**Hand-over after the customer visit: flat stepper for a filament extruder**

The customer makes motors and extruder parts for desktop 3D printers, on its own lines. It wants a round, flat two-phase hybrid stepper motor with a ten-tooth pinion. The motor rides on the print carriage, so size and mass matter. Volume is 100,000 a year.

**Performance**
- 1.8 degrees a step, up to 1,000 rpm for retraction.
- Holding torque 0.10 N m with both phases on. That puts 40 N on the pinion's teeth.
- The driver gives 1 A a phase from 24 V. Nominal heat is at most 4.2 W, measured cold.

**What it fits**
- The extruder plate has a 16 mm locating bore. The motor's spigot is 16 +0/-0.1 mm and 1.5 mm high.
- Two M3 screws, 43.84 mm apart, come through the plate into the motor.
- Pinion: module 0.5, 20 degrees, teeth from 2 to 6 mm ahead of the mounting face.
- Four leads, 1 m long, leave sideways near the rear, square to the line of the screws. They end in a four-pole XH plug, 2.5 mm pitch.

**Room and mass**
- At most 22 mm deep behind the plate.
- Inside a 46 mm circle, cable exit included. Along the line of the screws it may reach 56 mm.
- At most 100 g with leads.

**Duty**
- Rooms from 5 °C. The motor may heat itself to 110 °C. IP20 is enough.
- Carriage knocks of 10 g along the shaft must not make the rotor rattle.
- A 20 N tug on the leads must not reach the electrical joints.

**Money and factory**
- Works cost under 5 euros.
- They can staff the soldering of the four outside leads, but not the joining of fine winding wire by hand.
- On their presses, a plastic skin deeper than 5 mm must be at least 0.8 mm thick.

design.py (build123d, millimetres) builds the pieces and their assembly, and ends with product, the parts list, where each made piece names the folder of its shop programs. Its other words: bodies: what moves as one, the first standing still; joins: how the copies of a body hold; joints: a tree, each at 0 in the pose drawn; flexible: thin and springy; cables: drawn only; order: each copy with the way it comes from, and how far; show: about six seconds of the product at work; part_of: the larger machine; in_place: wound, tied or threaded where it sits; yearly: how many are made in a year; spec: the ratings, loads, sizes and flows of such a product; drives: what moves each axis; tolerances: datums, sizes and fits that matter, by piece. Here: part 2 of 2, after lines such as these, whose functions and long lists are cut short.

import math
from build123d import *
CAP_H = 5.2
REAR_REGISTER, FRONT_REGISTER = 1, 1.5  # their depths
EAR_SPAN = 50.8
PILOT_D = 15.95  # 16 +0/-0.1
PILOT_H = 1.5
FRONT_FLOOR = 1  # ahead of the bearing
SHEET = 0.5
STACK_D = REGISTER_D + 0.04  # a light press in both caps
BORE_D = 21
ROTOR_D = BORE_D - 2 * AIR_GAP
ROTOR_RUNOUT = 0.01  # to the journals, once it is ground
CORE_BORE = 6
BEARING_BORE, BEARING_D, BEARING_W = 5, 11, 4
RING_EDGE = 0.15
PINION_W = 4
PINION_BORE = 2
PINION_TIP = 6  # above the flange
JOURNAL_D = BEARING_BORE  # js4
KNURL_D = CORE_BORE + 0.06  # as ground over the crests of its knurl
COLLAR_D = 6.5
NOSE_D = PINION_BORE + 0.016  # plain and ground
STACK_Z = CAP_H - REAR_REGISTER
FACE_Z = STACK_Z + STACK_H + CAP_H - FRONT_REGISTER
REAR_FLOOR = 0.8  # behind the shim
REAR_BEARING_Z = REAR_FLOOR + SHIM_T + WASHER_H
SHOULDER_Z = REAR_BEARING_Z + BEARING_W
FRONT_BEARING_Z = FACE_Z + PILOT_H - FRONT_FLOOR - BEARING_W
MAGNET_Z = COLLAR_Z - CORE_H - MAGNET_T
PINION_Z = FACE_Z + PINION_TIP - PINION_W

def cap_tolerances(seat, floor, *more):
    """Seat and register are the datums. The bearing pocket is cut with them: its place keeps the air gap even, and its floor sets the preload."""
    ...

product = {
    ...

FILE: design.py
    "tolerances": {
        "Front cap": cap_tolerances(FRONT_REGISTER - CAP_H, PILOT_H - FRONT_FLOOR, {"at": [PILOT_D / 2, 0, PILOT_H / 2], "size": [-0.05, 0.05], "position": 0.05}),
        "Rear cap": cap_tolerances(STACK_Z, REAR_FLOOR),
        "Shaft": {"general": "ISO 2768-fH", "datums": [[JOURNAL_D / 2, 0, SHOULDER_Z - 1], [(JOURNAL_D + COLLAR_D) / 4, 0, FRONT_BEARING_Z]], "features": [
            {"at": [JOURNAL_D / 2, 0, REAR_BEARING_Z + BEARING_W / 2], "size": [-0.002, 0.002], "ra": 0.4},
            {"at": [JOURNAL_D / 2, 0, FRONT_BEARING_Z + BEARING_W / 2], "size": [-0.002, 0.002], "position": 0.006, "ra": 0.4},
            {"at": [KNURL_D / 2, 0, MAGNET_Z], "size": "h6", "position": 0.006},
            {"at": [JOURNAL_D / 2 + RING_EDGE, 0, SHOULDER_Z], "place": 0.03},
            {"at": [NOSE_D / 2, 0, PINION_Z + PINION_W / 2], "size": [-0.002, 0.002], "position": 0.01, "ra": 0.4}]},
        "Pinion": {"datums": [[PINION_BORE / 2, 0, PINION_W / 2]], "features": [{"at": [PINION_BORE / 2, 0, PINION_W / 2], "size": "H6"}]},
        "Stator lamination": {"datums": [[STACK_D / 2 - 1, 0, 0], [STACK_D / 2, 0, SHEET / 2]], "features": [
            {"at": [STACK_D / 2, 0, SHEET / 2], "size": "h5"}, {"at": [0, 0, SHEET / 2], "d": BORE_D, "size": "H6", "position": 0.008}]},
        "Rotor lamination": {"datums": [[CORE_BORE, 0, 0], [CORE_BORE / 2, 0, SHEET / 2]], "features": [
            {"at": [0, 0, SHEET / 2], "d": CORE_BORE, "size": [0, 0.04]}, {"at": [ROTOR_D / 2, 0, SHEET / 2], "size": "h6", "position": ROTOR_RUNOUT}]},
    },
    "spec": {"grams": 85, "size": [EAR_SPAN, None, FACE_Z + PINION_TIP], "volts": 24, "watts": 4.2, "ip": 20, "celsius": [5, 110], "rpm": 1000,
             "mates": [["Front cap-1", "M3"]],
             "loads": [{"joint": "rotor", "newton_metres": 0.1}, {"on": "Pinion-1", "newtons": 40, "way": [0, 1, 0], "at": [0, 0, PINION_Z + PINION_W / 2]}]},
}
